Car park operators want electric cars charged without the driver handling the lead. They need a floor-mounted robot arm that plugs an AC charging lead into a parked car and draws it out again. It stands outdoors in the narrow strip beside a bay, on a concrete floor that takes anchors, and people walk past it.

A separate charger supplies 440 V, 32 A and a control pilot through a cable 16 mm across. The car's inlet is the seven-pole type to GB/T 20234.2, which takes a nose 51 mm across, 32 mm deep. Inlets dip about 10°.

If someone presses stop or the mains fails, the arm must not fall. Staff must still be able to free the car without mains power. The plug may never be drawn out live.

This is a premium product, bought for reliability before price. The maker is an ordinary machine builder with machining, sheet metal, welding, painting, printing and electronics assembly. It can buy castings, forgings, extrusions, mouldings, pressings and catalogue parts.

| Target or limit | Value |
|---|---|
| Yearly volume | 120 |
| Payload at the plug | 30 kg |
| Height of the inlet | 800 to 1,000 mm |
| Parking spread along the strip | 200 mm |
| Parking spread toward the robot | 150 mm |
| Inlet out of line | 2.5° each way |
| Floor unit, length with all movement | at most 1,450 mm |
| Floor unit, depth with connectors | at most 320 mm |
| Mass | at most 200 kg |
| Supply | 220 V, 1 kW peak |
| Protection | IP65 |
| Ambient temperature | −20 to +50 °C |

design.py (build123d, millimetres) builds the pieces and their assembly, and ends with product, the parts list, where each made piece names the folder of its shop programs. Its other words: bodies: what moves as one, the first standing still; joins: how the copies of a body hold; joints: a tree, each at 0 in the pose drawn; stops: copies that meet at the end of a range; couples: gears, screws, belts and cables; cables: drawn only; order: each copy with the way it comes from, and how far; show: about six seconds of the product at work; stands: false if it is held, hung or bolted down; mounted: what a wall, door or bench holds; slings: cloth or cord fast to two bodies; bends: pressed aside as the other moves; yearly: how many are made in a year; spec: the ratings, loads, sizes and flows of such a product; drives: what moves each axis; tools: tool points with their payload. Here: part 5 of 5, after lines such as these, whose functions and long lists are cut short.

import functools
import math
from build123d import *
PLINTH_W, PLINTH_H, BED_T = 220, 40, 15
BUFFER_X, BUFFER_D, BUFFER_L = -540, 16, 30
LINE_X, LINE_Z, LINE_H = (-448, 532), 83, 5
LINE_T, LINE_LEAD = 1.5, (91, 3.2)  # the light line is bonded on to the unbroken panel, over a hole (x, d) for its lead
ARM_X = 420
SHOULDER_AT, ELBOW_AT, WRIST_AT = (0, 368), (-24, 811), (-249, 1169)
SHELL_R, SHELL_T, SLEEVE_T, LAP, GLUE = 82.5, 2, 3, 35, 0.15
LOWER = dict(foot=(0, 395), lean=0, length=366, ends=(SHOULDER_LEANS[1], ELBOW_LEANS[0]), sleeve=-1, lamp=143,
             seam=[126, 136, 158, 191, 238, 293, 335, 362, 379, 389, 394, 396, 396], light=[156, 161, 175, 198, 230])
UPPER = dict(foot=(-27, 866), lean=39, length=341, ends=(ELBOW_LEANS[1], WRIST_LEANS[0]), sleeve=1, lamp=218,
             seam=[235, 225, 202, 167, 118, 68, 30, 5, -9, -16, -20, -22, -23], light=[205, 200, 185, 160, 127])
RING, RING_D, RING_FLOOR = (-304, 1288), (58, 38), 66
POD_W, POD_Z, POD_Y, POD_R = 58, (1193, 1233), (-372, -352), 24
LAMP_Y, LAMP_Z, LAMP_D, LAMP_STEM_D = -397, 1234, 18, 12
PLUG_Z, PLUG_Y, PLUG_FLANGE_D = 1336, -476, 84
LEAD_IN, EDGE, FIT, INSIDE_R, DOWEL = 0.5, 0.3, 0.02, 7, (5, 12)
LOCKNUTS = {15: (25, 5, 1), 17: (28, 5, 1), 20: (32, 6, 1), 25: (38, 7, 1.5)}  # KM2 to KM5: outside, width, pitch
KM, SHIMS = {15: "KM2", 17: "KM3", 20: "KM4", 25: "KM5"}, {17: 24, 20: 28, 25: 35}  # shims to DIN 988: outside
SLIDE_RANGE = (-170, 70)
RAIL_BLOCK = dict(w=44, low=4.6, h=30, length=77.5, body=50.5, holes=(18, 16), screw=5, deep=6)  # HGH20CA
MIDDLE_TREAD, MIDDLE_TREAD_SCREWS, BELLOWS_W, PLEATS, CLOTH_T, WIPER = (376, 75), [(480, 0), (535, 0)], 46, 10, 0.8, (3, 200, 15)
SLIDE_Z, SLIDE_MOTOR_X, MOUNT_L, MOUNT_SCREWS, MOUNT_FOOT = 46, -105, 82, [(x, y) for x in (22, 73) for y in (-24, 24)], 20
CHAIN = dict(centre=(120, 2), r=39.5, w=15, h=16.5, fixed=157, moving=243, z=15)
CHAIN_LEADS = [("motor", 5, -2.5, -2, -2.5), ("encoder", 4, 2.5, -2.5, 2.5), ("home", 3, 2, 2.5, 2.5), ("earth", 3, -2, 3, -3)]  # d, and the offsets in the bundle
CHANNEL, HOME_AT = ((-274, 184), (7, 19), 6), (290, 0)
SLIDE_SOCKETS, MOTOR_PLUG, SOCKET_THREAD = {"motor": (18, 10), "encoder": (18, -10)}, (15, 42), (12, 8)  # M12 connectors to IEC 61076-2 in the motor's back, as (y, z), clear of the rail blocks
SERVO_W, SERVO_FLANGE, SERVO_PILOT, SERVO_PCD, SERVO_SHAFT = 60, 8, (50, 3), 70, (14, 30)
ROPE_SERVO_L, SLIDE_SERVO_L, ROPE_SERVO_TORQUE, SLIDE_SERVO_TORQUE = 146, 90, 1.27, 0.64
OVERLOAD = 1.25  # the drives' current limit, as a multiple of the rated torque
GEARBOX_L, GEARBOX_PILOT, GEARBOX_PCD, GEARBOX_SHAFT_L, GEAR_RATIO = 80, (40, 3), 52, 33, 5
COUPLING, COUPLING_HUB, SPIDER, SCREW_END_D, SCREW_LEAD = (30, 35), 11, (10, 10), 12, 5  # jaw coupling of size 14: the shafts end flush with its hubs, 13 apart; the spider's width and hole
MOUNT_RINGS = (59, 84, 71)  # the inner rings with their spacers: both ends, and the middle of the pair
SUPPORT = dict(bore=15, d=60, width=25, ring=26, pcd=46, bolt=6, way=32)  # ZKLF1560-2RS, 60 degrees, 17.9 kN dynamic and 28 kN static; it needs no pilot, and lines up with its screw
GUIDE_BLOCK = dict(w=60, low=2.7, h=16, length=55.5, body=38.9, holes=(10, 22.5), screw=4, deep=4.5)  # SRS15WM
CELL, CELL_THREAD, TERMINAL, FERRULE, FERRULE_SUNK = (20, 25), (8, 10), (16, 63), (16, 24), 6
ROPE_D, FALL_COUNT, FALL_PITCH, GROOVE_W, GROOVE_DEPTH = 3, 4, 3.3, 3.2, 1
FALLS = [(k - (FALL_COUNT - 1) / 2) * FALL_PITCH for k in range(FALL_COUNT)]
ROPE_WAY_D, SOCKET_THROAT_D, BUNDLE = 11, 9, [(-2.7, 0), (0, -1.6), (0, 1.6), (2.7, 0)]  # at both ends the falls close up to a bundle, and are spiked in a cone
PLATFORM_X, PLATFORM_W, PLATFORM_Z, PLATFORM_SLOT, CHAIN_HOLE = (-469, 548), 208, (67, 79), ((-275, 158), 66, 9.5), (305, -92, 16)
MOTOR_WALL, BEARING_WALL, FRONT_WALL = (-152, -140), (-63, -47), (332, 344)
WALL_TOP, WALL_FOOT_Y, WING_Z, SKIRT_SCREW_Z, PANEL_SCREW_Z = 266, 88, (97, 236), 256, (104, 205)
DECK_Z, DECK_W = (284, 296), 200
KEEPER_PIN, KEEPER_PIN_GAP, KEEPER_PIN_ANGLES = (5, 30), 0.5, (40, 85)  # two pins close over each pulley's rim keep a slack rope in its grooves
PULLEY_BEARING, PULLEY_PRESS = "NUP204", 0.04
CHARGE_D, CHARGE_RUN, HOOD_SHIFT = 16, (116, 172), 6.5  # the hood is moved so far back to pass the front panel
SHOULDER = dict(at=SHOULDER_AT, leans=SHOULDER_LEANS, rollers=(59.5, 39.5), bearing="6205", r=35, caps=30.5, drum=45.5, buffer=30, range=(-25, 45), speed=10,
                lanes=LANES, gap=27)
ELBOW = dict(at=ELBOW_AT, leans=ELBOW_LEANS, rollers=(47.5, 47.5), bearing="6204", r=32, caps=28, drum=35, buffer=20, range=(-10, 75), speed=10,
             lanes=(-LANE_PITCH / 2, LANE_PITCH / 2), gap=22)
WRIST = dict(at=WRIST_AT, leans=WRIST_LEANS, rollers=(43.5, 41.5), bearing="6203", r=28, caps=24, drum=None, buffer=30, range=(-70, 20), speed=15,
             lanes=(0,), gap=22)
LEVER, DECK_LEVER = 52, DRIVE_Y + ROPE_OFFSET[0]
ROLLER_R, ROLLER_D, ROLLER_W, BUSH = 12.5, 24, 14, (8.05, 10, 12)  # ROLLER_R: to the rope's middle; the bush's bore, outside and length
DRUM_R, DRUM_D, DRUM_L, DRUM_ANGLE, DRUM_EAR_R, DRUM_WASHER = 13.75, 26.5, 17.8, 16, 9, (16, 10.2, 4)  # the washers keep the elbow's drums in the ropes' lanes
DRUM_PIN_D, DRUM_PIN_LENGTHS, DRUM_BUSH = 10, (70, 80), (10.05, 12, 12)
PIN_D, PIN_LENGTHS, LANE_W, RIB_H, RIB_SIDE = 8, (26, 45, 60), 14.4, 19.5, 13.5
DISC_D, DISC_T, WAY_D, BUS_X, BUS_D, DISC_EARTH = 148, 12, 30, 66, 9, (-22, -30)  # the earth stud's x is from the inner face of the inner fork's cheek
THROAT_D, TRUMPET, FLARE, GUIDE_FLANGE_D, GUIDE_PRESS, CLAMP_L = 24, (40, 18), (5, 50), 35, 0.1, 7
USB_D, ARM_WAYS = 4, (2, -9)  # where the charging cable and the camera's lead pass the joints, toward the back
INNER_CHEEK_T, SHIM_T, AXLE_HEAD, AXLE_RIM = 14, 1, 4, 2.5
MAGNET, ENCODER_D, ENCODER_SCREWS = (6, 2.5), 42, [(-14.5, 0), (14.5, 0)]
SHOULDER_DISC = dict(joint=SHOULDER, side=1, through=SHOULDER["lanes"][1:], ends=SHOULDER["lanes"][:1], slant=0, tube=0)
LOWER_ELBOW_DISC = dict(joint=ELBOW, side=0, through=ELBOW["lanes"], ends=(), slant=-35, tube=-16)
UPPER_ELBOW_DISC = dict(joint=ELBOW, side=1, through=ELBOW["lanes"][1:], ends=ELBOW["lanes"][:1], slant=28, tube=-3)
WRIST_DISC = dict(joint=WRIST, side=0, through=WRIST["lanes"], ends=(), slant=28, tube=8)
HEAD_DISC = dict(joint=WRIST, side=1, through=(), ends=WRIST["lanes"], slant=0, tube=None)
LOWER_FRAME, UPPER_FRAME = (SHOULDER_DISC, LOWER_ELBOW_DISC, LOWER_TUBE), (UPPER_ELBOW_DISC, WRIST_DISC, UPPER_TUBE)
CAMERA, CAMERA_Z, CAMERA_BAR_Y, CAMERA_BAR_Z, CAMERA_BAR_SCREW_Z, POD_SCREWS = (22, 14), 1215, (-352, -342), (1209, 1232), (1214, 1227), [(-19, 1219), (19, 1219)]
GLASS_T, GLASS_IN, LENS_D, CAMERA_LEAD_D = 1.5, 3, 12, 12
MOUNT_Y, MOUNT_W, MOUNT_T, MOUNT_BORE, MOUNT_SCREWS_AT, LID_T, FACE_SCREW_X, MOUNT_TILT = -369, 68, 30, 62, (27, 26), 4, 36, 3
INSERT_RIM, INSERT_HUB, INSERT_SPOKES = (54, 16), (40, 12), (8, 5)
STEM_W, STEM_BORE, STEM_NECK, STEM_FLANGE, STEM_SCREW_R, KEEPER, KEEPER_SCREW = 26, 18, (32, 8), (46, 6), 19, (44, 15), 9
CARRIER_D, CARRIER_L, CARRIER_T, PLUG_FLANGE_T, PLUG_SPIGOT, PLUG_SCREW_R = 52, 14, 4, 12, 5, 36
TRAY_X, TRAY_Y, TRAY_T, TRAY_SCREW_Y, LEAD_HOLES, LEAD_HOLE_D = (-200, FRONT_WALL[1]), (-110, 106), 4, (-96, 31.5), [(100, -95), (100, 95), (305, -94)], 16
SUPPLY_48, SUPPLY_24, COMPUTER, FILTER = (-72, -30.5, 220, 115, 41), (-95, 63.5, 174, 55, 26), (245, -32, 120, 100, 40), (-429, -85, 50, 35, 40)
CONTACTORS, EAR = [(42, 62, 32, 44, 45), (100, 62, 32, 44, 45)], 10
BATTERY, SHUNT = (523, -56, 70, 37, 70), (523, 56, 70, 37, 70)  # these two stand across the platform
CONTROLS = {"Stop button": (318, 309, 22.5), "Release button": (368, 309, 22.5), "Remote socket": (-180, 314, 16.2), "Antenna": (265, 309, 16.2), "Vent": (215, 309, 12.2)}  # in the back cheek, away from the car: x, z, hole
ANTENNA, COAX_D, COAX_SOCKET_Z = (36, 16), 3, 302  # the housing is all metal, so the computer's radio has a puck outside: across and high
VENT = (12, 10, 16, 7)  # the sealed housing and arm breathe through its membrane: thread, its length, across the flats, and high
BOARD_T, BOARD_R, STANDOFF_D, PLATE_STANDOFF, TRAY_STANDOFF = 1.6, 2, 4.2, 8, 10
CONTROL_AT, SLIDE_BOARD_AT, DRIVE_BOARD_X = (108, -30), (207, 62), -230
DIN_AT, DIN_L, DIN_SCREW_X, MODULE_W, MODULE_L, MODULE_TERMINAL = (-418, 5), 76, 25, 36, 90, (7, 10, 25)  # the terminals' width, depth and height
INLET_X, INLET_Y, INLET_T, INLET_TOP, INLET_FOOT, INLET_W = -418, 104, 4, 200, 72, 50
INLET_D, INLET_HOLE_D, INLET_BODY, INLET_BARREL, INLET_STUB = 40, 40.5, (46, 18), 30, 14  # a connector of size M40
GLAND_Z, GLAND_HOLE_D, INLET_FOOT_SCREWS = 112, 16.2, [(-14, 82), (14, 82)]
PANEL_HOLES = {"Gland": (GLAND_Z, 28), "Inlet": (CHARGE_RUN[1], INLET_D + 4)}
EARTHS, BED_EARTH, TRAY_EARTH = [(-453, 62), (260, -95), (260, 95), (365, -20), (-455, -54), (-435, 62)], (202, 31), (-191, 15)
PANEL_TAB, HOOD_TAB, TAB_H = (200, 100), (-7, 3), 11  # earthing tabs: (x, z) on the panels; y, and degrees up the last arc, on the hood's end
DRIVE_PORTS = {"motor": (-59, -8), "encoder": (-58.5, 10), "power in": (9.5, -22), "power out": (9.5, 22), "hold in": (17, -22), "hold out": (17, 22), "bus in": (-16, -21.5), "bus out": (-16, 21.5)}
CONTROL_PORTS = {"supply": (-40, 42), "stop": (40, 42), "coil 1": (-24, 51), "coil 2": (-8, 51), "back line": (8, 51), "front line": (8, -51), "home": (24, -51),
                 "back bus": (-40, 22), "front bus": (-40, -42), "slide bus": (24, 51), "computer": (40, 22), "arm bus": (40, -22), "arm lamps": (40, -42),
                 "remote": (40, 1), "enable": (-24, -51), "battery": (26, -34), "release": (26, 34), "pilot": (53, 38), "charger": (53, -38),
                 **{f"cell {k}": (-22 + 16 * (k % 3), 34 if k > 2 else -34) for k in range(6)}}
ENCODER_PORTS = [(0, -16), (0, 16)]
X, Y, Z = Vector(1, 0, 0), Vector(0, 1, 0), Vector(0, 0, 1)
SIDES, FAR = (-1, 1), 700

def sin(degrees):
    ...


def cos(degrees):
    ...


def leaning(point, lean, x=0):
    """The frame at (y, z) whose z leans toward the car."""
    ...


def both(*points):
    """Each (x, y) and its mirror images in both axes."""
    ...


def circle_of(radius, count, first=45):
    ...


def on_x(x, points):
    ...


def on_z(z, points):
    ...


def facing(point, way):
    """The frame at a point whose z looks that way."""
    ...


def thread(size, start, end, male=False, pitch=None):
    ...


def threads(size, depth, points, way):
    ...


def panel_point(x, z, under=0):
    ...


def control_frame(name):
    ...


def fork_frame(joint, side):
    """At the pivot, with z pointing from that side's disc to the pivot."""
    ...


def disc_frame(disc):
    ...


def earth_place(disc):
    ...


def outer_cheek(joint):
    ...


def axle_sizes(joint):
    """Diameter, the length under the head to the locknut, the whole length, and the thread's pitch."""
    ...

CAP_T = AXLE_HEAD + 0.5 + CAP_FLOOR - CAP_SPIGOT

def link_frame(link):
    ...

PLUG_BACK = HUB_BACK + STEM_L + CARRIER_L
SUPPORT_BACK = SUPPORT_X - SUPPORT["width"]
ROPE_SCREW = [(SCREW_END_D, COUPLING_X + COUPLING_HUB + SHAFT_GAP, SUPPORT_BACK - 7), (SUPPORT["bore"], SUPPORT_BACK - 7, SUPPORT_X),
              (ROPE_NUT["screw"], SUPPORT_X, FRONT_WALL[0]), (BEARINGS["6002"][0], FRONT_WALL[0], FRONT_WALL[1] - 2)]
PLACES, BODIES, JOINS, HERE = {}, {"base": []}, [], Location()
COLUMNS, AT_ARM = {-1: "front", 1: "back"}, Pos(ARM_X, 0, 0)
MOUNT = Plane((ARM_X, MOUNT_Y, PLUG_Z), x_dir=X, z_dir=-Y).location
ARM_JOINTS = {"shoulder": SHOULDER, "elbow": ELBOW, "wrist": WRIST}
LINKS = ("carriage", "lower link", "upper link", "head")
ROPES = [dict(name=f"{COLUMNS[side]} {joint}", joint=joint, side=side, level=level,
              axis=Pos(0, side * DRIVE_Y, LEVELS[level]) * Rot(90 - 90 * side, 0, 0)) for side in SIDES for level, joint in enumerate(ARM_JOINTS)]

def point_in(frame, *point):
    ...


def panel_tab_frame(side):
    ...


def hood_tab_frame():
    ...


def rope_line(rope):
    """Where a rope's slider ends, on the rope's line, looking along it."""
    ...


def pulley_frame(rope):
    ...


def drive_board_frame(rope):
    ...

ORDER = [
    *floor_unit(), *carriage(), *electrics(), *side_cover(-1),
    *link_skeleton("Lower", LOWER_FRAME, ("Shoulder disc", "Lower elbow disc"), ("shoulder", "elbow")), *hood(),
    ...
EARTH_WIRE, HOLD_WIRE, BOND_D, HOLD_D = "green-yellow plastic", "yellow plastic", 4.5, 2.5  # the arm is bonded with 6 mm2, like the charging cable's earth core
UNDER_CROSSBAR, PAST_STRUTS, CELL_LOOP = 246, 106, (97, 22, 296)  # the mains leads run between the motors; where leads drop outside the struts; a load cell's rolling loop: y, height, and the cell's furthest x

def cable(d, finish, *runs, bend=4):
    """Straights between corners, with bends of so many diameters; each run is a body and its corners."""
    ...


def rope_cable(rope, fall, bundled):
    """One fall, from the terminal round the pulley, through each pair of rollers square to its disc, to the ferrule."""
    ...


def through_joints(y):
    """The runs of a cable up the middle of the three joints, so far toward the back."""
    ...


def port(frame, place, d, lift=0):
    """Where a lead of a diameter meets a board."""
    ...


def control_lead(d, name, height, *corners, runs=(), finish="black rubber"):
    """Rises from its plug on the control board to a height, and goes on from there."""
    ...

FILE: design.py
def base_cables():
    floor, top, dark = PLATFORM_Z[1], WALL_TOP + TRAY_T, "black rubber"
    wire = lambda d, *corners, finish=dark: cable(d, finish, ("carriage", *corners), bend=3.5)
    mains, filter_in = ((FILTER[0] + side * (FILTER[2] / 2 - 4), FILTER[1], floor + FILTER[4] - 10) for side in (1, -1))
    core = lambda colour, *corners: cable(3, colour, ("carriage", *corners), bend=3)
    # Before a terminal of the breaker (1) or surge protector (-1), at its front (-1) or back (1) end
    terminal = lambda module, pole, side, out=-8, dz=0: (DIN_AT[0] + module * MODULE_W / 2 + pole * MODULE_W / 4, DIN_AT[1] + side * (MODULE_L / 2 + out), floor + MODULE_TERMINAL[2] + dz)
    end = lambda unit, side: unit[0] + side * unit[2] / 2
    stud = lambda k, dx, dy: (EARTHS[k][0] + dx, EARTHS[k][1] + dy, floor + 2.5)
    behind = lambda name, depth: point_in(control_frame(name), 0, 0, -depth)
    cables = [
        cable(9, dark, ("base", (-680, 175, 55), (-600, 175, 57)), ("carriage", (INLET_X - 60, 175, 64), (INLET_X, 175, GLAND_Z), (INLET_X, INLET_Y - 14, GLAND_Z))),
        *[core(colour, *corners) for pole, colour in ((1, "brown plastic"), (-1, "blue plastic")) for corners in (
            [(INLET_X + 2 * pole, INLET_Y - 14, GLAND_Z), (INLET_X + 2 * pole, INLET_Y - 23, GLAND_Z), terminal(1, pole, 1, 14), terminal(1, pole, 1)],
            [terminal(1, pole, -1), terminal(1, pole, -1, 18 + 3 * pole, -1.5), terminal(-1, -pole, -1, 18 + 3 * pole, -1.5), terminal(-1, -pole, -1, dz=-1.5)],
            [terminal(-1, -pole, -1, dz=1.5), terminal(-1, -pole, -1, 18, 1.5), terminal(-1, -pole, -1, 18, 30), (filter_in[0], FILTER[1] + 5 * pole, filter_in[2] + 25), (filter_in[0], FILTER[1] + 5 * pole, filter_in[2])])],
        wire(3, (INLET_X, INLET_Y - 14, GLAND_Z - 3), (INLET_X, 78, GLAND_Z - 3), (EARTHS[0][0], 80, floor + 14), stud(0, 0, 6), finish=EARTH_WIRE),
        *[wire(5, (mains[0], mains[1] + dy, mains[2]), (mains[0], mains[1] + dy, 190), (mains[0], dy, UNDER_CROSSBAR), (-262, dy, UNDER_CROSSBAR), (-240, dy, top + 10), (-215, y, top + 10), (end(unit, -1), y, top + 10))
          for dy, y, unit in ((-8, -14, SUPPLY_48), (8, 42, SUPPLY_24))],
        core(EARTH_WIRE, stud(4, 5, 0), (FILTER[0] - 8, EARTHS[4][1], floor + 2.5), (FILTER[0], FILTER[1] + FILTER[3] / 2, floor + 8)),
        core(EARTH_WIRE, stud(5, -4, 3), (EARTHS[5][0] - 10, EARTHS[5][1] + 8, floor + 6), terminal(-1, -1, 1, 20), terminal(-1, -1, 1)),
        cable(BOND_D, EARTH_WIRE, ("carriage", (INLET_X - 8, INLET_Y - INLET_STUB, CHARGE_RUN[1] - 8), (INLET_X - 8, EARTHS[5][1] + 8, CHARGE_RUN[1] - 8),
                                   (INLET_X + 6, EARTHS[5][1], floor + 3.5), (EARTHS[5][0] + 6, EARTHS[5][1], floor + 3.5)), bend=3),
        wire(3, stud(4, 4, 3), (EARTHS[4][0] + 19, EARTHS[4][1] + 6, floor + 2.5), (EARTHS[4][0] + 19, EARTHS[4][1] + 6, 185), (mains[0] - 8, 0, UNDER_CROSSBAR - 8), (-250, 0, UNDER_CROSSBAR - 8),
             (-225, TRAY_EARTH[1], top + 2.5), (TRAY_EARTH[0] - 5, TRAY_EARTH[1], top + 2.5), finish=EARTH_WIRE),
        *[wire(3, (TRAY_EARTH[0], TRAY_EARTH[1] + 5 * way, top + 2.5), (TRAY_EARTH[0] - 4, y, top + 2.5), (end(unit, -1), y + 4 * way, top + 2.5), finish=EARTH_WIRE)
          for way, y, unit in ((-1, -2, SUPPLY_48), (1, 45, SUPPLY_24))],
        wire(6, (end(SUPPLY_48, 1) - 4, 10, top + SUPPLY_48[4] - 10), (end(SUPPLY_48, 1) - 4, 10, 326), (end(CONTACTORS[0], -1) + 4, 62, 326), (end(CONTACTORS[0], -1) + 4, 62, top + 35), finish="red plastic"),
        wire(6, (end(CONTACTORS[0], 1), 76, top + 25), (end(CONTACTORS[1], -1), 76, top + 25), finish="red plastic"),
        # The hold wire branches off ahead of the contactors, and passes their second poles
        wire(HOLD_D, (end(SUPPLY_48, 1) - 4, 18, top + SUPPLY_48[4] - 10), (end(SUPPLY_48, 1) - 4, 18, 318), (end(CONTACTORS[0], -1) + 4, 48, 318), (end(CONTACTORS[0], -1) + 4, 48, top + 35), finish=HOLD_WIRE),
        wire(HOLD_D, (end(CONTACTORS[0], 1), 48, top + 25), (end(CONTACTORS[1], -1), 48, top + 25), finish=HOLD_WIRE),
        wire(4, (BATTERY[0] - 13, BATTERY[1], floor + BATTERY[4]), (BATTERY[0] - 13, BATTERY[1], 215), (515, 22, 240), (495, 22, 277), (325, 22, 277), (270, 33, 312), (10, 33, 312), (10, 60, 296),
             (end(CONTACTORS[0], -1), 60, 296), finish="red plastic"),
        control_lead(4, "pilot", 316, (120, 31, 316), (-205, 31, 316), (-235, 20, 296), (-262, 0, UNDER_CROSSBAR + 7), (INLET_X + 14, 0, UNDER_CROSSBAR + 7), (INLET_X, 55, CHARGE_RUN[1]), (INLET_X, INLET_Y - INLET_STUB, CHARGE_RUN[1])),
        control_lead(4, "charger", 321, (-150, -34, 321), point_in(control_frame("Remote socket"), 4, 0, -100), point_in(control_frame("Remote socket"), 4, 0, -14)),
        control_lead(4, "supply", 320, (end(SUPPLY_24, 1) - 4, 45, 320), (end(SUPPLY_24, 1) - 4, 45, top + SUPPLY_24[4] - 10)),
        *[control_lead(3, f"coil {k + 1}", 322, (unit[0], 56, 327), (unit[0], 56, top + unit[4])) for k, unit in enumerate(CONTACTORS)],
        control_lead(4, "computer", 298, (end(COMPUTER, -1), CONTROL_AT[1] + CONTROL_PORTS["computer"][1], 298)),
        wire(COAX_D, behind("Antenna", 14), behind("Antenna", 35), *[(CONTROLS["Antenna"][0], COMPUTER[1] + COMPUTER[3] / 2 + out, COAX_SOCKET_Z) for out in (35, 0)]),
        control_lead(4, "stop", 327, (290, 30, 328), behind("Stop button", 64), behind("Stop button", 42)),
        control_lead(4, "remote", 315, (-150, CONTROL_AT[1] + CONTROL_PORTS["remote"][1], 315), behind("Remote socket", 100), behind("Remote socket", 14)),
        control_lead(3, "release", 328, (340, 50, 328), behind("Release button", 56), behind("Release button", 42)),
        control_lead(3, "enable", 296, (end(SUPPLY_48, 1), CONTROL_AT[1] + CONTROL_PORTS["enable"][1], 296)),
        control_lead(4, "battery", 300, (160, -104, 296), (330, -104, 277), (495, -104, 277), (BATTERY[0], BATTERY[1], 230), (BATTERY[0], BATTERY[1], floor + BATTERY[4])),
        wire(5, (end(CONTACTORS[1], 1), 68, 303), (140, 68, 303), (240, 28, 303), (325, 28, 277), (500, 28, 277), (SHUNT[0] + 13, SHUNT[1], 230), (SHUNT[0] + 13, SHUNT[1], floor + SHUNT[4]), finish="red plastic")]
    slide = Pos(*SLIDE_BOARD_AT, WALL_TOP + TRAY_STANDOFF) * Rot(0, 0, 180)
    power, hold, bus = (port(slide, DRIVE_PORTS[name], d) for name, d in (("power in", 5), ("hold in", HOLD_D), ("bus out", 4)))
    cables += [wire(5, (end(CONTACTORS[1], 1), 78, top + 12), (132, 78, top + 12), (150, 104, top + 12), (power[0], 104, power[2]), power, finish="red plastic"),
               wire(HOLD_D, (end(CONTACTORS[1], 1), 72, top + 17), (132, 72, top + 17), (150, 98, top + 17), (hold[0], 98, hold[2]), hold, finish=HOLD_WIRE),
               control_lead(4, "slide bus", 305, (170, 22, 300), (bus[0], 22, bus[2]), bus)]
    for side in SIDES:
        ropes = [rope for rope in ROPES if rope["side"] == side]
        boards = [drive_board_frame(rope) * Pos(0, 0, PLATE_STANDOFF) for rope in ropes]
        up, down = ("in", "out")[::side]
        power, hold, bus = (port(boards[0], DRIVE_PORTS[f"{kind} {up}"], d) for kind, d in (("power", 5), ("hold", HOLD_D), ("bus", 4)))
        cables += [wire(5, power, (power[0], side * 98, 297), (138, side * 98, 297), (138, 52 + 6 * side, 297), (end(CONTACTORS[1], 1), 52 + 6 * side, 297), finish="red plastic"),
                   wire(HOLD_D, hold, (hold[0], side * 98, 302), (132, side * 98, 302), (132, 52 + 6 * side, 302), (end(CONTACTORS[1], 1), 52 + 6 * side, 302), finish=HOLD_WIRE),
                   control_lead(4, f"{COLUMNS[side]} bus", 318, (10, side * 103, 318), (-170, side * 103, 290), (bus[0], side * 103, 290), bus),
                   control_lead(2.5, f"{COLUMNS[side]} line", 320, (LEAD_HOLES[0][0], side * 99, 320), (LEAD_HOLES[0][0], side * 99, 256),
                                *[(LINE_LEAD[0], side * y, z) for _, y, z in ((0, PAST_STRUTS, 236), (0, PAST_STRUTS - 4, LINE_Z + 22), *[panel_point(0, LINE_Z, under) for under in (14, 0)])])]
        cables += [wire(d, port(above, DRIVE_PORTS[f"{kind} {down}"], d), port(below, DRIVE_PORTS[f"{kind} {up}"], d), finish=colour)
                   for above, below in zip(boards, boards[1:]) for kind, d, colour in (("power", 5, "red plastic"), ("hold", HOLD_D, HOLD_WIRE), ("bus", 4, dark))]
        for rope, board in zip(ropes, boards):
            back, level = MOTOR_WALL[0] - GEARBOX_L - ROPE_SERVO_L, rope["level"]
            for kind, d, x, colour in (("motor", 5, 42, "orange plastic"), ("encoder", 4, 15, "grey plastic")):
                plug_at, socket = port(board, DRIVE_PORTS[kind], d), (back + x, SERVO_W / 2 + 9)
                lift = point_in(rope["axis"], socket[0], socket[1] + 3.5 * d, 0)
                cables.append(wire(d, point_in(rope["axis"], *socket, 0), lift, (plug_at[0] - 9, *plug_at[1:]), plug_at, finish=colour))
            cell, hole = point_in(rope_line(rope), 0, 0, CELL[1] / 2), LEAD_HOLES[0][0] + 3 * level - 3
            y, upper, bight = side * CELL_LOOP[0], cell[2] + CELL_LOOP[1], (CELL_LOOP[2] + cell[0]) / 2 + CELL_LOOP[1]
            drop = [(hole, side * 94, 256), (hole, side * PAST_STRUTS, 232), (hole, side * PAST_STRUTS, upper)] if level else [(hole, side * 94, upper)]
            cables.append(control_lead(3, f"cell {level + 3 * (side > 0)}", 318 + 3 * level, (hole, side * 94, 318 + 3 * level), *drop, (hole + 30, y, upper), (bight, y, upper),
                                       runs=[(f"{rope['name']} slider", (bight, y, cell[2]), (cell[0], y, cell[2]), (cell[0], side * (DECK_LEVER + CELL[0] / 2), cell[2]))]))
        tag, tab = stud(1 + (side > 0), -5, 0), panel_tab_frame(side)
        cables.append(wire(3, tag, (PANEL_TAB[0] - 60, tag[1] - side * 2, tag[2]), (PANEL_TAB[0] - 60, side * 92, 104), point_in(tab, 0, 0, TAB_H + 14),
                           point_in(tab, 0, 0, TAB_H - 2), finish=EARTH_WIRE))
    cables.append(wire(3, stud(3, 5, 0), (ARM_X + 70, HOOD_TAB[0], floor + 2.5), point_in(hood_tab_frame(), 0, 0, TAB_H + 20),
                       point_in(hood_tab_frame(), 0, 0, TAB_H - 2), finish=EARTH_WIRE))
    return cables + slide_cables(slide)


def slide_cables(board):
    """Down through the tray and the platform, and through the chain: to the home switch, and along the bed's channel under the slide's motor to the plugs in its back."""
    (x, y), r, low, cables = CHAIN["centre"], CHAIN["r"], BED_T + CHAIN["h"] / 2, []
    for (kind, d, dx, dy, dz), colour in zip(CHAIN_LEADS, ("orange plastic", "grey plastic", "black rubber", EARTH_WIRE)):
        drop = (CHAIN_HOLE[0] + dx, CHAIN_HOLE[1] + dy)
        loop = [(x + (r - dy) * cos(a) / cos(15), y + (r - dy) * sin(a) / cos(15), low + dz) for a in range(255, 90, -30)]
        outside = [(*drop, 252), (drop[0], dy - PAST_STRUTS - 3, 222), (drop[0], dy - PAST_STRUTS - 3, 126), (*drop, 96)]
        down = [(*drop, 46), (drop[0], y - r + dy - 8, 40), (CHAIN["moving"] + 32, y - r + dy, low + dz), (CHAIN["moving"], y - r + dy, low + dz)]
        fixed, turn = [*loop, (CHAIN["fixed"] + 8, y + r - dy, low + dz)], CHAIN["fixed"] + 31  # they turn back short of the rail block's run
        if kind == "earth":
            tag = (EARTHS[1][0] + 5, EARTHS[1][1], PLATFORM_Z[1] + 2.5)
            cables.append(cable(d, colour, ("carriage", tag, (drop[0] - 14, tag[1], tag[2] + 10), (*drop, tag[2] + 10), *down), ("base", *fixed, (turn - 4, BED_EARTH[1] + 3, BED_T + 3), (BED_EARTH[0] - 5, BED_EARTH[1] + 1, BED_T + 2.5)), bend=3.5))
            continue
        if kind == "home":
            cables.append(control_lead(d, kind, 320 + dz, (*drop, 320 + dz), *outside, *down, runs=[("base", *fixed, (turn - 8, y + r - dy, BED_T + 3), (turn + 20, HOME_AT[1], BED_T + 3), (HOME_AT[0] - 15, HOME_AT[1], BED_T + 3))]))
            continue
        plug_at, lane, deep = port(board, DRIVE_PORTS[kind], d), sum(CHANNEL[1]) / 2 - dx, BED_T - CHANNEL[2] + d / 2 + 0.3
        tail, (socket_y, socket_z) = SLIDE_MOTOR_X - SLIDE_SERVO_L - 1 - MOTOR_PLUG[1], SLIDE_SOCKETS[kind]
        back = [(turn, y + r - dy, BED_T + 3), (turn, lane - 2, BED_T + 3), (CHANNEL[0][1] - 30, lane, BED_T + 2), (CHANNEL[0][1] - 60, lane, deep),
                (tail - 5 * d, lane, deep), (tail - 5 * d, socket_y, SLIDE_Z + socket_z), (tail, socket_y, SLIDE_Z + socket_z)]
        cables.append(cable(d, colour, ("carriage", plug_at, (plug_at[0] + 22, *plug_at[1:]), (plug_at[0] + 40, plug_at[1] - 20, 320 + dz), (*drop, 320 + dz), *outside, *down), ("base", *fixed, *back), bend=3.1))
    return cables

def arm_cables():
    run_y, run_z, charge_y, usb_y, turn = *CHARGE_RUN, *ARM_WAYS, ARM_X + 100
    dark, top = "black rubber", WALL_TOP + TRAY_T
    cables = [cable(CHARGE_D, "orange plastic", ("carriage", (INLET_X + 20, run_y, run_z), (turn, run_y, run_z), (turn, charge_y, run_z), (ARM_X, charge_y, run_z)), *through_joints(charge_y),
                    ("head", (ARM_X, -312, PLUG_Z)), ("plug", point_in(MOUNT, 0, 0, PLUG_BACK - PLUG_SPIGOT)), bend=3.1),
              cable(USB_D, dark, ("carriage", (COMPUTER[0] + COMPUTER[2] / 2, usb_y, top + 7), (ARM_X - 70, usb_y, top + 7), (ARM_X - 35, usb_y, 262), (ARM_X, usb_y, 262)), *through_joints(usb_y),
                    ("head", (ARM_X, -330, CAMERA_Z + 2), (ARM_X, POD_Y[1], CAMERA_Z + 2)))]
    passing = lambda disc, x: [point_in(disc_frame(disc), x, 2.7 * (x < 0), z) for z in ((8, -DISC_T - 8) if disc["side"] else (-DISC_T - 8, 8))]
    encoders = [fork_frame(joint, 0) * facing((outer_cheek(joint)[1] + CAP_T, 0, 0), X) for joint in ARM_JOINTS.values()]
    plugs = [[port(frame, place, 4) for place in ENCODER_PORTS] for frame in encoders]
    bow = lambda joint: joint["gap"] - WRIST["gap"]  # the leads bow out round a wider fork
    past_cap = lambda up: (ARM_X + BUS_X + bow(SHOULDER), 0, SHOULDER_AT[1] + up * (SHOULDER["r"] - 5))
    cables.append(control_lead(4, "arm bus", 317, (ARM_X - 110, -42, 317), (ARM_X - 95, -40, 277), (ARM_X, -30, 276), (ARM_X + BUS_X, 0, 266), (ARM_X + BUS_X, 0, 305), past_cap(-1), plugs[0][0]))
    for k, discs in enumerate((LOWER_FRAME, UPPER_FRAME)):
        cables.append(cable(4, dark, (LINKS[k], plugs[k][1], *[past_cap(1)] * (k == 0)), (LINKS[k + 1], *passing(discs[0], BUS_X), *passing(discs[1], BUS_X), plugs[k + 1][0])))
    # Each link has an earth wire of its own, past the joint's bearings
    on_tag = lambda disc, z: point_in(disc_frame(disc), earth_place(disc)[0] - 4, earth_place(disc)[1] + 3, z)
    beside = lambda disc, z: point_in(disc_frame(disc), 0.5 - BUS_X, -1.5, z)
    earthed, foot = (SHOULDER_DISC, UPPER_ELBOW_DISC, HEAD_DISC), (ARM_X - BUS_X + 0.5, -1.5)
    starts = [[(EARTHS[3][0] - 4, EARTHS[3][1] + 3, PLATFORM_Z[1] + 3.5), (*foot, PLATFORM_Z[1] + 40), (*foot, DECK_Z[1] + 15)],
              *[[on_tag(low, 3.5), beside(low, 22), beside(low, -DISC_T - 12), beside(high, -DISC_T - 12), beside(high, 14)] for low, high, _ in (LOWER_FRAME, UPPER_FRAME)]]
    for k, (start, disc) in enumerate(zip(starts, earthed)):
        cables.append(cable(BOND_D, EARTH_WIRE, (LINKS[k], *start, (ARM_X - BUS_X - 4 - bow(disc["joint"]), *disc["joint"]["at"])),
                            (LINKS[k + 1], point_in(disc_frame(disc), 2 - BUS_X - bow(disc["joint"]), -16, 10), on_tag(disc, 3.5)), bend=3))
    lamp = lambda link, x, under, along: point_in(link_frame(link), x, under - SHELL_R + 1.2, link["lamp"] + along)
    axis = lambda joint: (ARM_X - BUS_X - 1 - bow(joint), *joint["at"])
    ring_at = lambda side, inward: (ARM_X + side * (RING_FLOOR - inward), RING[0], RING[1] - sum(RING_D) / 4)
    cables += [
        control_lead(2.5, "arm lamps", 312, (ARM_X - BUS_X, -72, 312), (ARM_X - BUS_X, 0, 312), axis(SHOULDER),
                     runs=[("lower link", *passing(SHOULDER_DISC, -BUS_X), lamp(LOWER, -36, 22, -30), lamp(LOWER, -1, 14, 0), lamp(LOWER, -1, 0, 0))]),
        cable(2.5, dark, ("lower link", lamp(LOWER, 1, 0, 0), lamp(LOWER, 1, 14, 0), lamp(LOWER, -36, 22, 30), *passing(LOWER_ELBOW_DISC, -BUS_X), axis(ELBOW)),
              ("upper link", *passing(UPPER_ELBOW_DISC, -BUS_X), lamp(UPPER, -36, 22, -30), lamp(UPPER, -1, 14, 0), lamp(UPPER, -1, 0, 0))),
        cable(2.5, dark, ("upper link", lamp(UPPER, 1, 0, 0), lamp(UPPER, 1, 14, 0), lamp(UPPER, -36, 22, 20), *passing(WRIST_DISC, -BUS_X), axis(WRIST)),
              ("head", *passing(HEAD_DISC, -BUS_X), (ARM_X - 44, RING[0] + 8, RING[1] - 46), ring_at(-1, 18), ring_at(-1, 0))),
        cable(2.5, dark, ("head", ring_at(-1, 0), ring_at(-1, 20), (ARM_X - 34, -324, 1262), (ARM_X + 34, -324, 1262), ring_at(1, 20), ring_at(1, 0))),
        cable(2.5, dark, ("head", ring_at(1, 0), ring_at(1, 20), (ARM_X + 40, -380, LAMP_Z + 28), (ARM_X, LAMP_Y, LAMP_Z + 24), (ARM_X, LAMP_Y, LAMP_Z + 8)))]
    return cables


CABLES = [*[rope_cable(rope, fall, bundled) for rope in ROPES for fall, bundled in zip(FALLS, BUNDLE)], *base_cables(), *arm_cables()]

# ---------------------------------------------------------------- the product
ALUMINIUM, SHEET, STEEL, CASTING, ACETAL = "aluminium 6061-T6", "aluminium 5052-H32", "mild steel S235", "aluminium A356", "acetal (POM)"
CHARCOAL, SILVER, WHITE, CYAN = "#38393b paint", "#c9ccd3 paint", "#eceef2 paint", "#40e8e0 plastic"
MADE = {
    (STEEL, CHARCOAL): ["Bed", "Plinth bar", "Plinth nose", "Anchor nose", "Tread plate", "Middle tread"],
    (ALUMINIUM, "aluminium"): [
        "End block", "Nut block", "Shoe", "Stop lug", "Platform", "Post", "Crossbar", "Motor wall", "Front wall", "Pillar", "Slider", "Pedestal cheek", "Deck",
        *[f"{joint.title()} {part}" for joint in ARM_JOINTS for part in ("outer fork", "inner fork", "cap")],
        "Shoulder disc", "Lower elbow disc", "Upper elbow disc", "Wrist disc", "Head disc", "Lower tube", "Upper tube",
        "Head cheek", "Camera bar", "Camera pod", "Mount housing", "Plug stem", "Stem keeper", "Plug carrier", "Roller", "Rope drum", "Magnet holder"],
    (ACETAL, "black plastic"): ["Cable guide"],
    (STEEL, "blackened steel"): ["Spine", "Strut", "Bearing wall"],
    ("steel C45", "blackened steel"): ["Pulley"],
    ("alloy steel 42CrMo4", "blackened steel"): [f"{joint.title()} axle" for joint in ARM_JOINTS],
    (SHEET, CHARCOAL): ["Hood band", "Hump band", "Front cheek", "Back cheek"],
    (SHEET, WHITE): ["Front panel", "Back panel", "Panel lug"],
    (SHEET, "aluminium"): ["Tray", "Drive plate", "Inlet bracket", "Mount lid"],
    (SHEET, SILVER): [f"{link} {part}" for link in ("Lower", "Upper") for part in ("sleeve", "shell", "lug")],
    (CASTING, SILVER): ["Head shell"],
    ("PA12", WHITE): ["Face plate"],
    ("acrylic", CYAN): ["Lower light", "Upper light"],
    ("PETG", CYAN): ["Left ring light", "Right ring light"],
    ("rubber EPDM", "black rubber"): [f"{joint.title()} boot" for joint in ARM_JOINTS],
    ("rubber CR", "black rubber"): ["Elastic insert"],
    ("FR4", "green plastic"): ["Drive board", "Control board", "Encoder board"]}


def bought(name, grams, finish="steel", material="steel", threads=()):
    return {"bought": name, "grams": grams, "finish": finish, "material": material, **({"threads": list(threads)} if threads else {})}


def block_threads(size):
    return threads(size["screw"], size["deep"], on_z(size["h"], both(size["holes"])), Z)


def mount_thread(x, male):
    return thread(SCREW_END_D, (x + MOUNT_RINGS[0], 0, 0), (x + MOUNT_RINGS[0] + 5, 0, 0), male, 1)


def cell_thread(start, male):
    return thread(CELL_THREAD[0], (0, 0, start), (0, 0, start - CELL_THREAD[1] - 2 * (not male)), male)


ROPE_SERVO = f"servo motor 60 mm, 48 V 400 W {ROPE_SERVO_TORQUE} N m, with 24 V 1.3 N m power-off brake and multi-turn encoder"
SLIDE_SERVO, ROLLER_BEARING = f"servo motor 60 mm, 48 V 200 W {SLIDE_SERVO_TORQUE} N m, IP65, with encoder and axial M12 connectors", f"cylindrical roller bearing {PULLEY_BEARING} C3"
GEARBOX, ROPE_SET, SLIDE_SET = f"planetary gearbox 60 mm, {GEAR_RATIO}:1, with clamp hub", "ball screw SFU2005 with machined ends", "ball screw SFU1605, black-chromed, with machined ends, wipers and lubricator"
THRUST_BEARING, SLIDE_MOUNT, PLUG = "axial angular-contact ball bearing ZKLF1560-2RS", "motor bracket with angular-contact bearing pair and locknut, 12 bore", "charging plug GB/T 20234.2, 440 V 32 A, with flange and gasket"
BLACK, GREY = ("black plastic", "PA6"), ("light grey plastic", "PA6")
BOUGHT = {
    **{name: {"bought": name.replace("Screw", "ISO4762")} for name in PLACES if name.startswith("Screw M")},
    **{name: {"bought": f"BEARING {name.split()[1]}"} for name in PLACES if name.startswith("Bearing 6")},
    **{f"Bearing {PULLEY_BEARING} {which} ring": bought(ROLLER_BEARING, grams) for which, grams in (("inner", 35), ("outer", 85))},
    **{f"Roller pin {length}": bought(f"hardened and ground pin ISO 8734 {d} x {length}", round(0.0061 * d ** 2 * length))
       for d, lengths in ((PIN_D, PIN_LENGTHS), (DRUM_PIN_D, DRUM_PIN_LENGTHS)) for length in lengths},
    **{name: bought(f"PTFE-lined dry bush ISO 3547 {d} x {size[1]} x {size[2]}, 140 MPa", grams, "bronze")
       for name, d, size, grams in (("Roller bush", PIN_D, BUSH, 2.4), ("Drum bush", DRUM_PIN_D, DRUM_BUSH, 2.9))},
    **{f"Shim {d}": bought(f"shim ring DIN 988 {d}x{outside}x{SHIM_T}", 2) for d, outside in SHIMS.items()},
    **{f"Locknut {KM[d]}": bought(f"locknut {KM[d]}, self-locking", round(width * outside / 9), threads=[thread(d, (0, 0, 0), (0, 0, width), pitch=pitch)])
       for d, (outside, width, pitch) in LOCKNUTS.items()},
    "Button screw": {"bought": "ISO7380 M5x10"},
    **{name: {"bought": f"ISO2338 {d}x{length}"} for name, (d, length) in (("Dowel", DOWEL), ("Keeper pin", KEEPER_PIN))},
    "Drum washer": bought(f"acetal thrust washer {DRUM_PIN_D} x {DRUM_WASHER[0]} x {DRUM_WASHER[2]}", 0.7, "white plastic", "acetal (POM)"),
    **{f"Standoff {height}": {"bought": f"STANDOFF M3x{height}"} for height in (PLATE_STANDOFF, TRAY_STANDOFF)},
    "Magnet": {"bought": f"MAGNET {MAGNET[0]}x{MAGNET[1]}"},  # magnetised across its diameter
    "Cable gland": {"bought": "GLAND M16"},
    **{name: {"bought": "ISO4035 M16x1.5"} for name in ("Gland nut", "Remote socket nut", "Antenna nut")},
    "Vent nut": {"bought": f"ISO4035 M{VENT[0]}x1.5"},
    "Rail": bought("profile rail HGR20, 960 long, black-chromed", 2120),
    "Rail block": bought("linear ball bearing block HGH20CA, with lubricator and double wipers", 300, threads=block_threads(RAIL_BLOCK)),
    "Guide": bought("profile rail SRS15W, 370 long", 1060),
    "Guide block": bought("linear ball bearing block SRS15WM", 130, threads=block_threads(GUIDE_BLOCK)),
    "Slide motor": bought(SLIDE_SERVO, 750, "black paint", "aluminium",
                          [thread(SOCKET_THREAD[0], (x, y, z), (x - SOCKET_THREAD[1], y, z), True, 1) for x, y, z in on_x(-SLIDE_SERVO_L - 1, SLIDE_SOCKETS.values())]),
    "Motor plug": bought("keyed cable connector M12, straight, IP67, 63 V 12 A, moulded on its lead", 15, *BLACK, [thread(SOCKET_THREAD[0], (0, 0, 0), (0, 0, SOCKET_THREAD[1]), pitch=1)]),
    "Slide rotor": bought(SLIDE_SERVO, 200),
    "Rope motor": bought(ROPE_SERVO, 1480, "black paint", "aluminium"),
    "Rope rotor": bought(ROPE_SERVO, 240),
    "Gearbox": bought(GEARBOX, 700, threads=threads(5, 11, on_x(0, circle_of(GEARBOX_PCD / 2, 4)), X) + threads(5, 14, on_x(-GEARBOX_L, circle_of(SERVO_PCD / 2, 4)), -X)),
    "Gearbox input": bought(GEARBOX, 100),
    "Gearbox output": bought(GEARBOX, 230),
    "Coupling": bought(f"jaw coupling {COUPLING[0]} x {COUPLING[1]} with clamp hubs, 12.5 N m, bores {SERVO_SHAFT[0]} with keyway and {SCREW_END_D} with flat", 60, "aluminium", "aluminium"),
    "Slide screw": bought(SLIDE_SET, 570, threads=[mount_thread(SLIDE_MOTOR_X, True)]),
    "Slide nut": bought(SLIDE_SET, 180),
    "Motor mount": bought(SLIDE_MOUNT, 620, "black paint", "aluminium", threads(5, 14, on_x(0, circle_of(SERVO_PCD / 2, 4)), -X)),
    "Motor mount rings": bought(SLIDE_MOUNT, 50, threads=[mount_thread(0, False)]),
    "Rope screw": bought(ROPE_SET, 1020, threads=[thread(SUPPORT["bore"], (ROPE_SCREW[1][1], 0, 0), (SUPPORT_BACK, 0, 0), True, LOCKNUTS[SUPPORT["bore"]][2])]),
    "Rope nut": bought(ROPE_SET, 330),
    "Screw support": bought(THRUST_BEARING, 360),
    "Screw support rings": bought(THRUST_BEARING, 70),
    "Load cell": bought("in-line load cell 10 kN, safe to 15 kN, 2 mV/V, M8", 55, "stainless steel", "stainless steel", [cell_thread(0, True), cell_thread(CELL[1], False)]),
    # If a fall parts, the other three hold the arm, and the controller stops on the stretch that the joint's encoder then shows against the motor's
    "Rope terminal": bought(f"barrel-and-spike terminal for four {ROPE_D} mm HMPE ropes, stud M8 A4-80, with 20 mm of adjustment and locknut", 70, "stainless steel", "stainless steel", [cell_thread(0, True)]),
    "Rope ferrule": bought(f"barrel-and-spike end stop for four {ROPE_D} mm HMPE ropes", 25, "stainless steel", "stainless steel"),
    **{name: bought(f"polyurethane buffer {BUFFER_D} x {length} on a steel core, M6", round(length / 1.5), "white plastic", "polyurethane", [thread(6, (0, 0, 0), (0, 0, -10), True)])
       for name, length in (("Buffer", BUFFER_L), ("Short buffer", ELBOW["buffer"]))},
    "Way bellows": bought("pleated way bellows of coated cloth for a size 20 rail, 40 to 290 long", 12, "black rubber", "fabric"),
    "Wiper lip": bought(f"EPDM strip {WIPER[0]} x {WIPER[2]}, cut from the roll", 10, "black rubber", "rubber EPDM"),
    "Cable chain": bought("cable chain 12 x 13, R40, with end brackets", 60, *BLACK),
    "Home switch": bought("inductive proximity switch, flat, IP67, 4 mm on all metals, 24 V 10 mA", 10, *BLACK),
    "Drive supply": bought("power supply 230 V to 48 V 21 A 1000 W, convection-cooled, with current limit, remote on and soft start", 1750, "aluminium", "aluminium"),
    "Logic supply": bought("power supply 230 V to 24 V 6.3 A 150 W, convection-cooled", 420, "aluminium", "aluminium"),
    "Computer": bought("industrial computer 24 V 25 W, convection-cooled, with CAN, and Wi-Fi and Bluetooth on an RP-SMA antenna socket", 650, "black paint", "aluminium"),
    "Contactor": bought("DC contactor, 2-pole, 60 V 40 A, coil 24 V 2 W, with mirror contact", 150, *GREY),
    "Mains filter": bought("mains filter 250 V 10 A", 130),
    "Release battery": bought("back-up battery module LiFePO4 24 V 1.1 Ah with charger, protection and thermistor; one output of 8 A behind a diode and one of 1 A, both fused", 400, *GREY),
    "Shunt regulator": bought("shunt regulator 52 V with braking resistor and thermal cut-out, 150 W for 10 s", 260, "aluminium", "aluminium"),
    "DIN rail": bought("top-hat rail EN 60715 35 x 7.5", 35, "zinc steel"),
    "Breaker": bought("circuit breaker 2-pole 230 V C10 with 30 mA residual-current trip, with rail clip", 220, *GREY),
    "Surge protector": bought("surge protector 2-pole 275 V 20 kA, with rail clip", 200, *GREY),
    **{f"{name} grommet": {"bought": f"rubber grommet for a hole of {hole}", "finish": "black rubber", "material": "rubber EPDM"}
       for name, hole in (("Tray", LEAD_HOLE_D), *[(name, hole) for name, (_, hole) in PANEL_HOLES.items()])},
    **{f"{name} bush": {"bought": f"rubber cable bush for a hole of {hole}", "finish": "black rubber", "material": "rubber EPDM"}
       for name, hole in (("Camera", CAMERA_LEAD_D), ("Plug", STEM_BORE))},
    "Cable clamp": {"bought": f"split rubber grommet with strain relief for cables of {CHARGE_D} and {USB_D}, for a hole of {THROAT_D}", "finish": "black rubber", "material": "rubber EPDM"},
    "Platform bush": {"bought": f"rubber sealing grommet for four cables, for a hole of {CHAIN_HOLE[2]}", "finish": "black rubber", "material": "rubber EPDM"},
    "Earth tag": {"bought": "toothed ring terminal M5 for the earth wire", "finish": "brass", "material": "brass"},
    "Earth tab": bought("stud-welding earth tab 6.3 x 0.8", 1, "aluminium", "aluminium"),
    "Charge inlet": bought("angled panel connector M40, 7-pole 440 V 32 A, IP67, for a plug with a coupling nut, with pilot and earth led out at its back", 210, *BLACK, [thread(INLET_D, (0, 0, 0), (0, -INLET_STUB, 0), True, 1.5)]),
    "Inlet nut": bought(f"panel nut M{INLET_D}x1.5", 6, *BLACK, [thread(INLET_D, (0, 0, 0), (0, 0, 8), pitch=1.5)]),
    "Stop button": bought("emergency stop button 22 mm, two break contacts, 24 V", 55, "red plastic", "PA6", [thread(22, (0, 0, 0), (0, 0, -12), True, 1.5)]),
    "Release button": bought("key switch 22 mm with spring return, hold to run, 24 V 3 A, IP65", 50, *BLACK, [thread(22, (0, 0, 0), (0, 0, -12), True, 1.5)]),
    **{f"{name} button nut": bought("panel nut M22x1.5", 3, *BLACK, [thread(22, (0, 0, 0), (0, 0, 5), pitch=1.5)]) for name in ("Stop", "Release")},
    "Remote socket": bought("panel socket M12, 8-pole 24 V 2 A, IP67", 18, "nickel", "brass", [thread(16, (0, 0, 0), (0, 0, -14), True, 1.5)]),
    "Antenna": bought("puck antenna 2.4 and 5 GHz for a metal panel, IP67, M16 stud, with coaxial lead and RP-SMA plug", 35, "black plastic", "ASA", [thread(16, (0, 0, 0), (0, 0, -14), True, 1.5)]),
    "Vent": bought(f"pressure-equalising vent plug M{VENT[0]}x1.5 with PTFE membrane and gasket, IP67, 4 l/min at 7 kPa", 3, *BLACK, [thread(VENT[0], (0, 0, 0), (0, 0, -VENT[1]), True, 1.5)]),
    **{name: bought(f"self-adhesive EPDM foam strip {size}, cut from the roll", grams, "black rubber", "foam")
       for name, size, grams in (("Floor seal", "10 x 10", 33), ("Front hood seal", "5 x 4", 4), ("Back hood seal", "5 x 4", 4), ("Plug seal", "8 x 8", 2))},
    "Light line": bought(f"self-adhesive LED strip {LINE_H} x {LINE_T} in opal silicone, IP67, 24 V 5 W", 15, "#3f8cff plastic", "silicone"),
    "Lamp strip": bought("side-emitting LED strip, 24 V 0.5 W", 1, CYAN, "polyimide"),
    "Ring lamp": bought("LED ring 56 mm, 24 V 0.7 W", 4, CYAN, "FR4"),
    "Face lamp": bought("LED lamp 18 mm, 24 V 0.5 W", 6, "light grey plastic", "PC"),
    "Camera": bought("USB camera 5 MP with M12 lens, 5 V 1 W", 20, *BLACK),
    "Camera glass": bought("toughened window glass 1.5 mm, half-mirrored", 5, "#c4c7cc plastic", "glass"),
    "Plug": bought(PLUG, 230, "#dcdde0 plastic", "PA6") | {"inside": "black plastic"},
    "Power contact": bought(PLUG, 7, "nickel", "brass"),
    "Pilot contact": bought(PLUG, 1.4, "nickel", "brass")}


def rope_span(joint, side, angle):
    """The free length of a rope between the rollers below and above a joint, front (-1) or back (1)."""
    lower, upper = leaning(joint["at"], joint["leans"][0]), leaning(joint["at"], joint["leans"][1] + angle)
    below = (lower * Pos(0, side * (DECK_LEVER if joint is SHOULDER else LEVER), -joint["rollers"][0])).position
    above = (upper * Pos(0, side * LEVER, joint["rollers"][1])).position
    if side > 0 and joint["drum"]:
        crest = (upper * Rot(-DRUM_ANGLE, 0, 0) * Pos(0, joint["drum"] + DRUM_R, 0)).position
        if (crest - below).cross(above - below).X > 0:
            return (crest - below).length + (above - crest).length
    return (above - below).length


def rope_travel(joint, side):
    """Millimetres of rope to a degree, as a mean over the joint's range."""
    low, high = joint["range"]
    return round((rope_span(joint, side, high) - rope_span(joint, side, low)) / (high - low), 3)


def least_lever(joint):
    """The back rope's shortest lever over a joint's range."""
    return min(math.degrees(rope_span(joint, 1, angle + 1) - rope_span(joint, 1, angle)) for angle in range(*joint["range"]))


def slider_range(rope):
    """A slider also pays out rope for the joints that its rope crosses."""
    crossed = list(ARM_JOINTS.values())[:rope["level"] + 1]
    ends = [sorted(rope_span(joint, rope["side"], angle) - rope_span(joint, rope["side"], 0) for angle in joint["range"]) for joint in crossed]
    return [round(sum(end), 1) for end in zip(*ends)]


def screw_force(torque, efficiency):
    return torque * efficiency * 2 * math.pi / SCREW_LEAD * 1000


def along_x(name, kind, on, at, **more):
    return {"name": name, "type": kind, "on": on, "moves": more.pop("moves", name), "at": list(at), "axis": [1, 0, 0], **more}


JOINTS = [along_x("slide", "slide", "base", (0, 0, SLIDE_Z), moves="carriage", range=list(SLIDE_RANGE)),
          along_x("slide screw", "hinge", "base", (SLIDE_MOTOR_X, 0, SLIDE_Z)),
          *[along_x(name, "hinge", LINKS[k], (ARM_X, *joint["at"]), moves=LINKS[k + 1], range=list(joint["range"])) for k, (name, joint) in enumerate(ARM_JOINTS.items())],
          {"name": "mount", "type": "ball", "on": "head", "moves": "plug", "at": point_in(MOUNT, 0, 0, MOUNT_T - INSERT_RIM[1] / 2), "axis": [0, -1, 0],
           "range": dict.fromkeys(("tilt", "lean", "turn"), [-MOUNT_TILT, MOUNT_TILT]), "holds_by": ["Elastic insert-1", "Plug stem-1"]}]
COUPLES = [{"follows": "slide screw", "drive": "slide", "ratio": -360 / SCREW_LEAD, "between": ["Slide screw-1", "Slide nut-1"], "unit": True}]
THRUST, ROPE_PULL = screw_force(SLIDE_SERVO_TORQUE, 0.9), screw_force(ROPE_SERVO_TORQUE * GEAR_RATIO, 0.85)
DRIVES = [{"joint": "slide", "by": ["Slide motor-1", "Slide rotor-1"], "rated": round(THRUST, -1), "peak": round(OVERLOAD * THRUST, -1), "speed": 50, "brake": False}]
for rope in ROPES:
    name, joint, at = rope["name"], ARM_JOINTS[rope["joint"]], point_in(rope["axis"], BEARING_WALL[0], 0, 0)
    travel = rope_travel(joint, rope["side"])
    JOINTS += [along_x(f"{name} slider", "slide", "carriage", at, range=slider_range(rope)),
               along_x(f"{name} screw", "hinge", "carriage", at), along_x(f"{name} rotor", "hinge", "carriage", at),
               {"name": f"{name} pulley", "type": "hinge", "on": "carriage", "moves": f"{name} pulley", "at": point_in(pulley_frame(rope), 0, 0, 0), "axis": [0, 1, 0]}]
    COUPLES += [{"follows": f"{name} slider", "drive": rope["joint"], "ratio": travel, "cable": True},
                {"follows": f"{name} screw", "drive": f"{name} slider", "ratio": -360 / SCREW_LEAD, "between": rope["screw"] + rope["nut"], "unit": True},
                {"follows": f"{name} rotor", "drive": f"{name} screw", "ratio": GEAR_RATIO, "between": rope["input"] + rope["output"], "unit": True}]
    if rope["side"] > 0:
        torque, crossed = ROPE_PULL * least_lever(joint) / 1000, {"with": list(ARM_JOINTS)[rope["level"] - 1]} if rope["level"] else {}
        DRIVES.append({"joint": rope["joint"], "by": rope["motor"] + rope["rotor"], "rated": round(torque), "peak": round(OVERLOAD * torque), "speed": joint["speed"], "brake": True, **crossed})

PIECES = {name: {"folder": name.lower().replace(" ", "_"), "material": material, "finish": finish} for (material, finish), names in MADE.items() for name in names}
for name, joint in ARM_JOINTS.items():
    d, grip, length, pitch = axle_sizes(joint)
    PIECES[f"{name.title()} axle"]["threads"] = [thread(d, (0, 0, 0.5 - grip), (0, 0, -length), True, pitch)]

product = {
    "name": "Rope-driven charging robot",
    "yearly": 120,
    "pieces": PIECES | BOUGHT,
    "bodies": BODIES,
    "joins": JOINS,
    "joints": JOINTS,
    "stops": [{"joint": "slide", "at": end, "between": ["Stop lug-1", f"Buffer-{k + 1}"]} for k, end in enumerate(SLIDE_RANGE)],
    "couples": COUPLES,
    "drives": DRIVES,
    "tools": [{"on": "Plug-1", "at": [ARM_X, PLUG_Y, PLUG_Z], "payload_kg": 30}],
    "bends": [["Elastic insert-1", "Plug stem-1"], ["Elastic insert-1", "Stem keeper-1"], ["Plug seal-1", "Face plate-1"]],
    # The chain, the bellows and the boots are fast to two bodies and fold; all are longer than their joints ask
    "slings": [*[[copy, "base", "carriage"] for copy in ("Cable chain-1", "Way bellows-1", "Way bellows-2")], *[[f"{name.title()} boot-1", *LINKS[k:k + 2]] for k, name in enumerate(ARM_JOINTS)]],
    # Supply: 220 V through the gland, the breaker and the surge protector to the filter, and from there to both power supplies.
    # 48 V 21 A (drive supply), through the first poles of both contactors in series: the bridges of seven drive boards; 11 A rated and 14 A at the limit for a rope's motor,
    # half that for the slide's. Behind the contactors the shunt regulator burns what the motors give back, about 90 W when the payload is lowered.
    # 48 V 1.3 A (the hold wire), from the same supply through the contactors' second poles: each drive board's gate drivers, logic and brake, fused there at 1 A.
    # No motor can feed it, so either contactor takes the torque off and lets the brakes fall in, whatever the bus and the firmware do.
    # Each drive board: its motor's three phases by the power lead; its encoder (5 V) and its brake (0.3 A, pulsed to 24 V) by the encoder lead.
    # 24 V 6.3 A (logic supply): control board, computer, contactor coils, lamps, home switch, the release battery's charger; from it 5 V 0.5 A for the encoder boards.
    # 24 V 5 A (release battery): through its diode to the contactors' input, and while the key is held to the control board. With or without mains, the key then has the drives
    # draw the plug out and lift the arm to rest at 2 degrees a second, all ropes taut; let go, the brakes hold it there. It frees no brake, and runs through the stop circuit.
    # Control board: stop button and remote socket in series (two channels, each feeding a contactor's coil and a pilot relay's).
    # The socket takes the stop button on the bay's post, 1.1 m up; without it the robot doesn't run. The contactors close only while their mirror contacts say
    # that both were open, and the drive supply is switched on after them. Also six load cells, home switch, lamp output,
    # and the CAN bus at 250 kbit/s, with crystals at all nodes and its terminator at the hub, to the drive boards, the three encoder boards and the computer.
    # Charging: 440 V 32 A from the outside charger, through the inlet and the arm's cable to the plug. The pilot leaves the inlet by the pilot lead, and passes both relays
    # before it goes up the arm; their second poles enable the charger, by the remote socket. A stop, a loss of mains or the controller breaks both. The controller reads
    # the pilot's level, and by the same socket a break contact of the charger's contactor, and draws the plug out only when that has closed.
    # Earth: from the supply lead to a stud of its own on the platform, which is the earth bar; from there a wire each to the bed, both panels, the hood, the filter,
    # the surge protector and the tray, and from the tray to both supplies; 6 mm2 to the charging circuit's earth at the inlet, and from link to link.
    # Computer: camera, by USB; the antenna in the back cheek, by its coaxial lead.
    "cables": CABLES,
    "order": ORDER,
    "show": [{"move": {"slide": -120}, "seconds": 1.2},
             {"move": {"shoulder": 12, "elbow": 58, "wrist": -60}, "seconds": 1.8},
             {"move": {"shoulder": 27, "elbow": 34, "wrist": -51}, "seconds": 1},
             {"light": True, "seconds": 0.8},
             {"move": {"shoulder": 12, "elbow": 58, "wrist": -60}, "seconds": 0.8},
             {"move": {"slide": 0, "shoulder": 0, "elbow": 0, "wrist": 0}, "seconds": 1.4}],
    "stands": False,
    "mounted": ["Bed-1"],
    "spec": {"grams": 166000, "volts": 220, "watts": 1000, "ip": 65}}  # IP65 for the housing and the arm; the slide's sealed motor, rails and screw lie under cover in the drained plinth
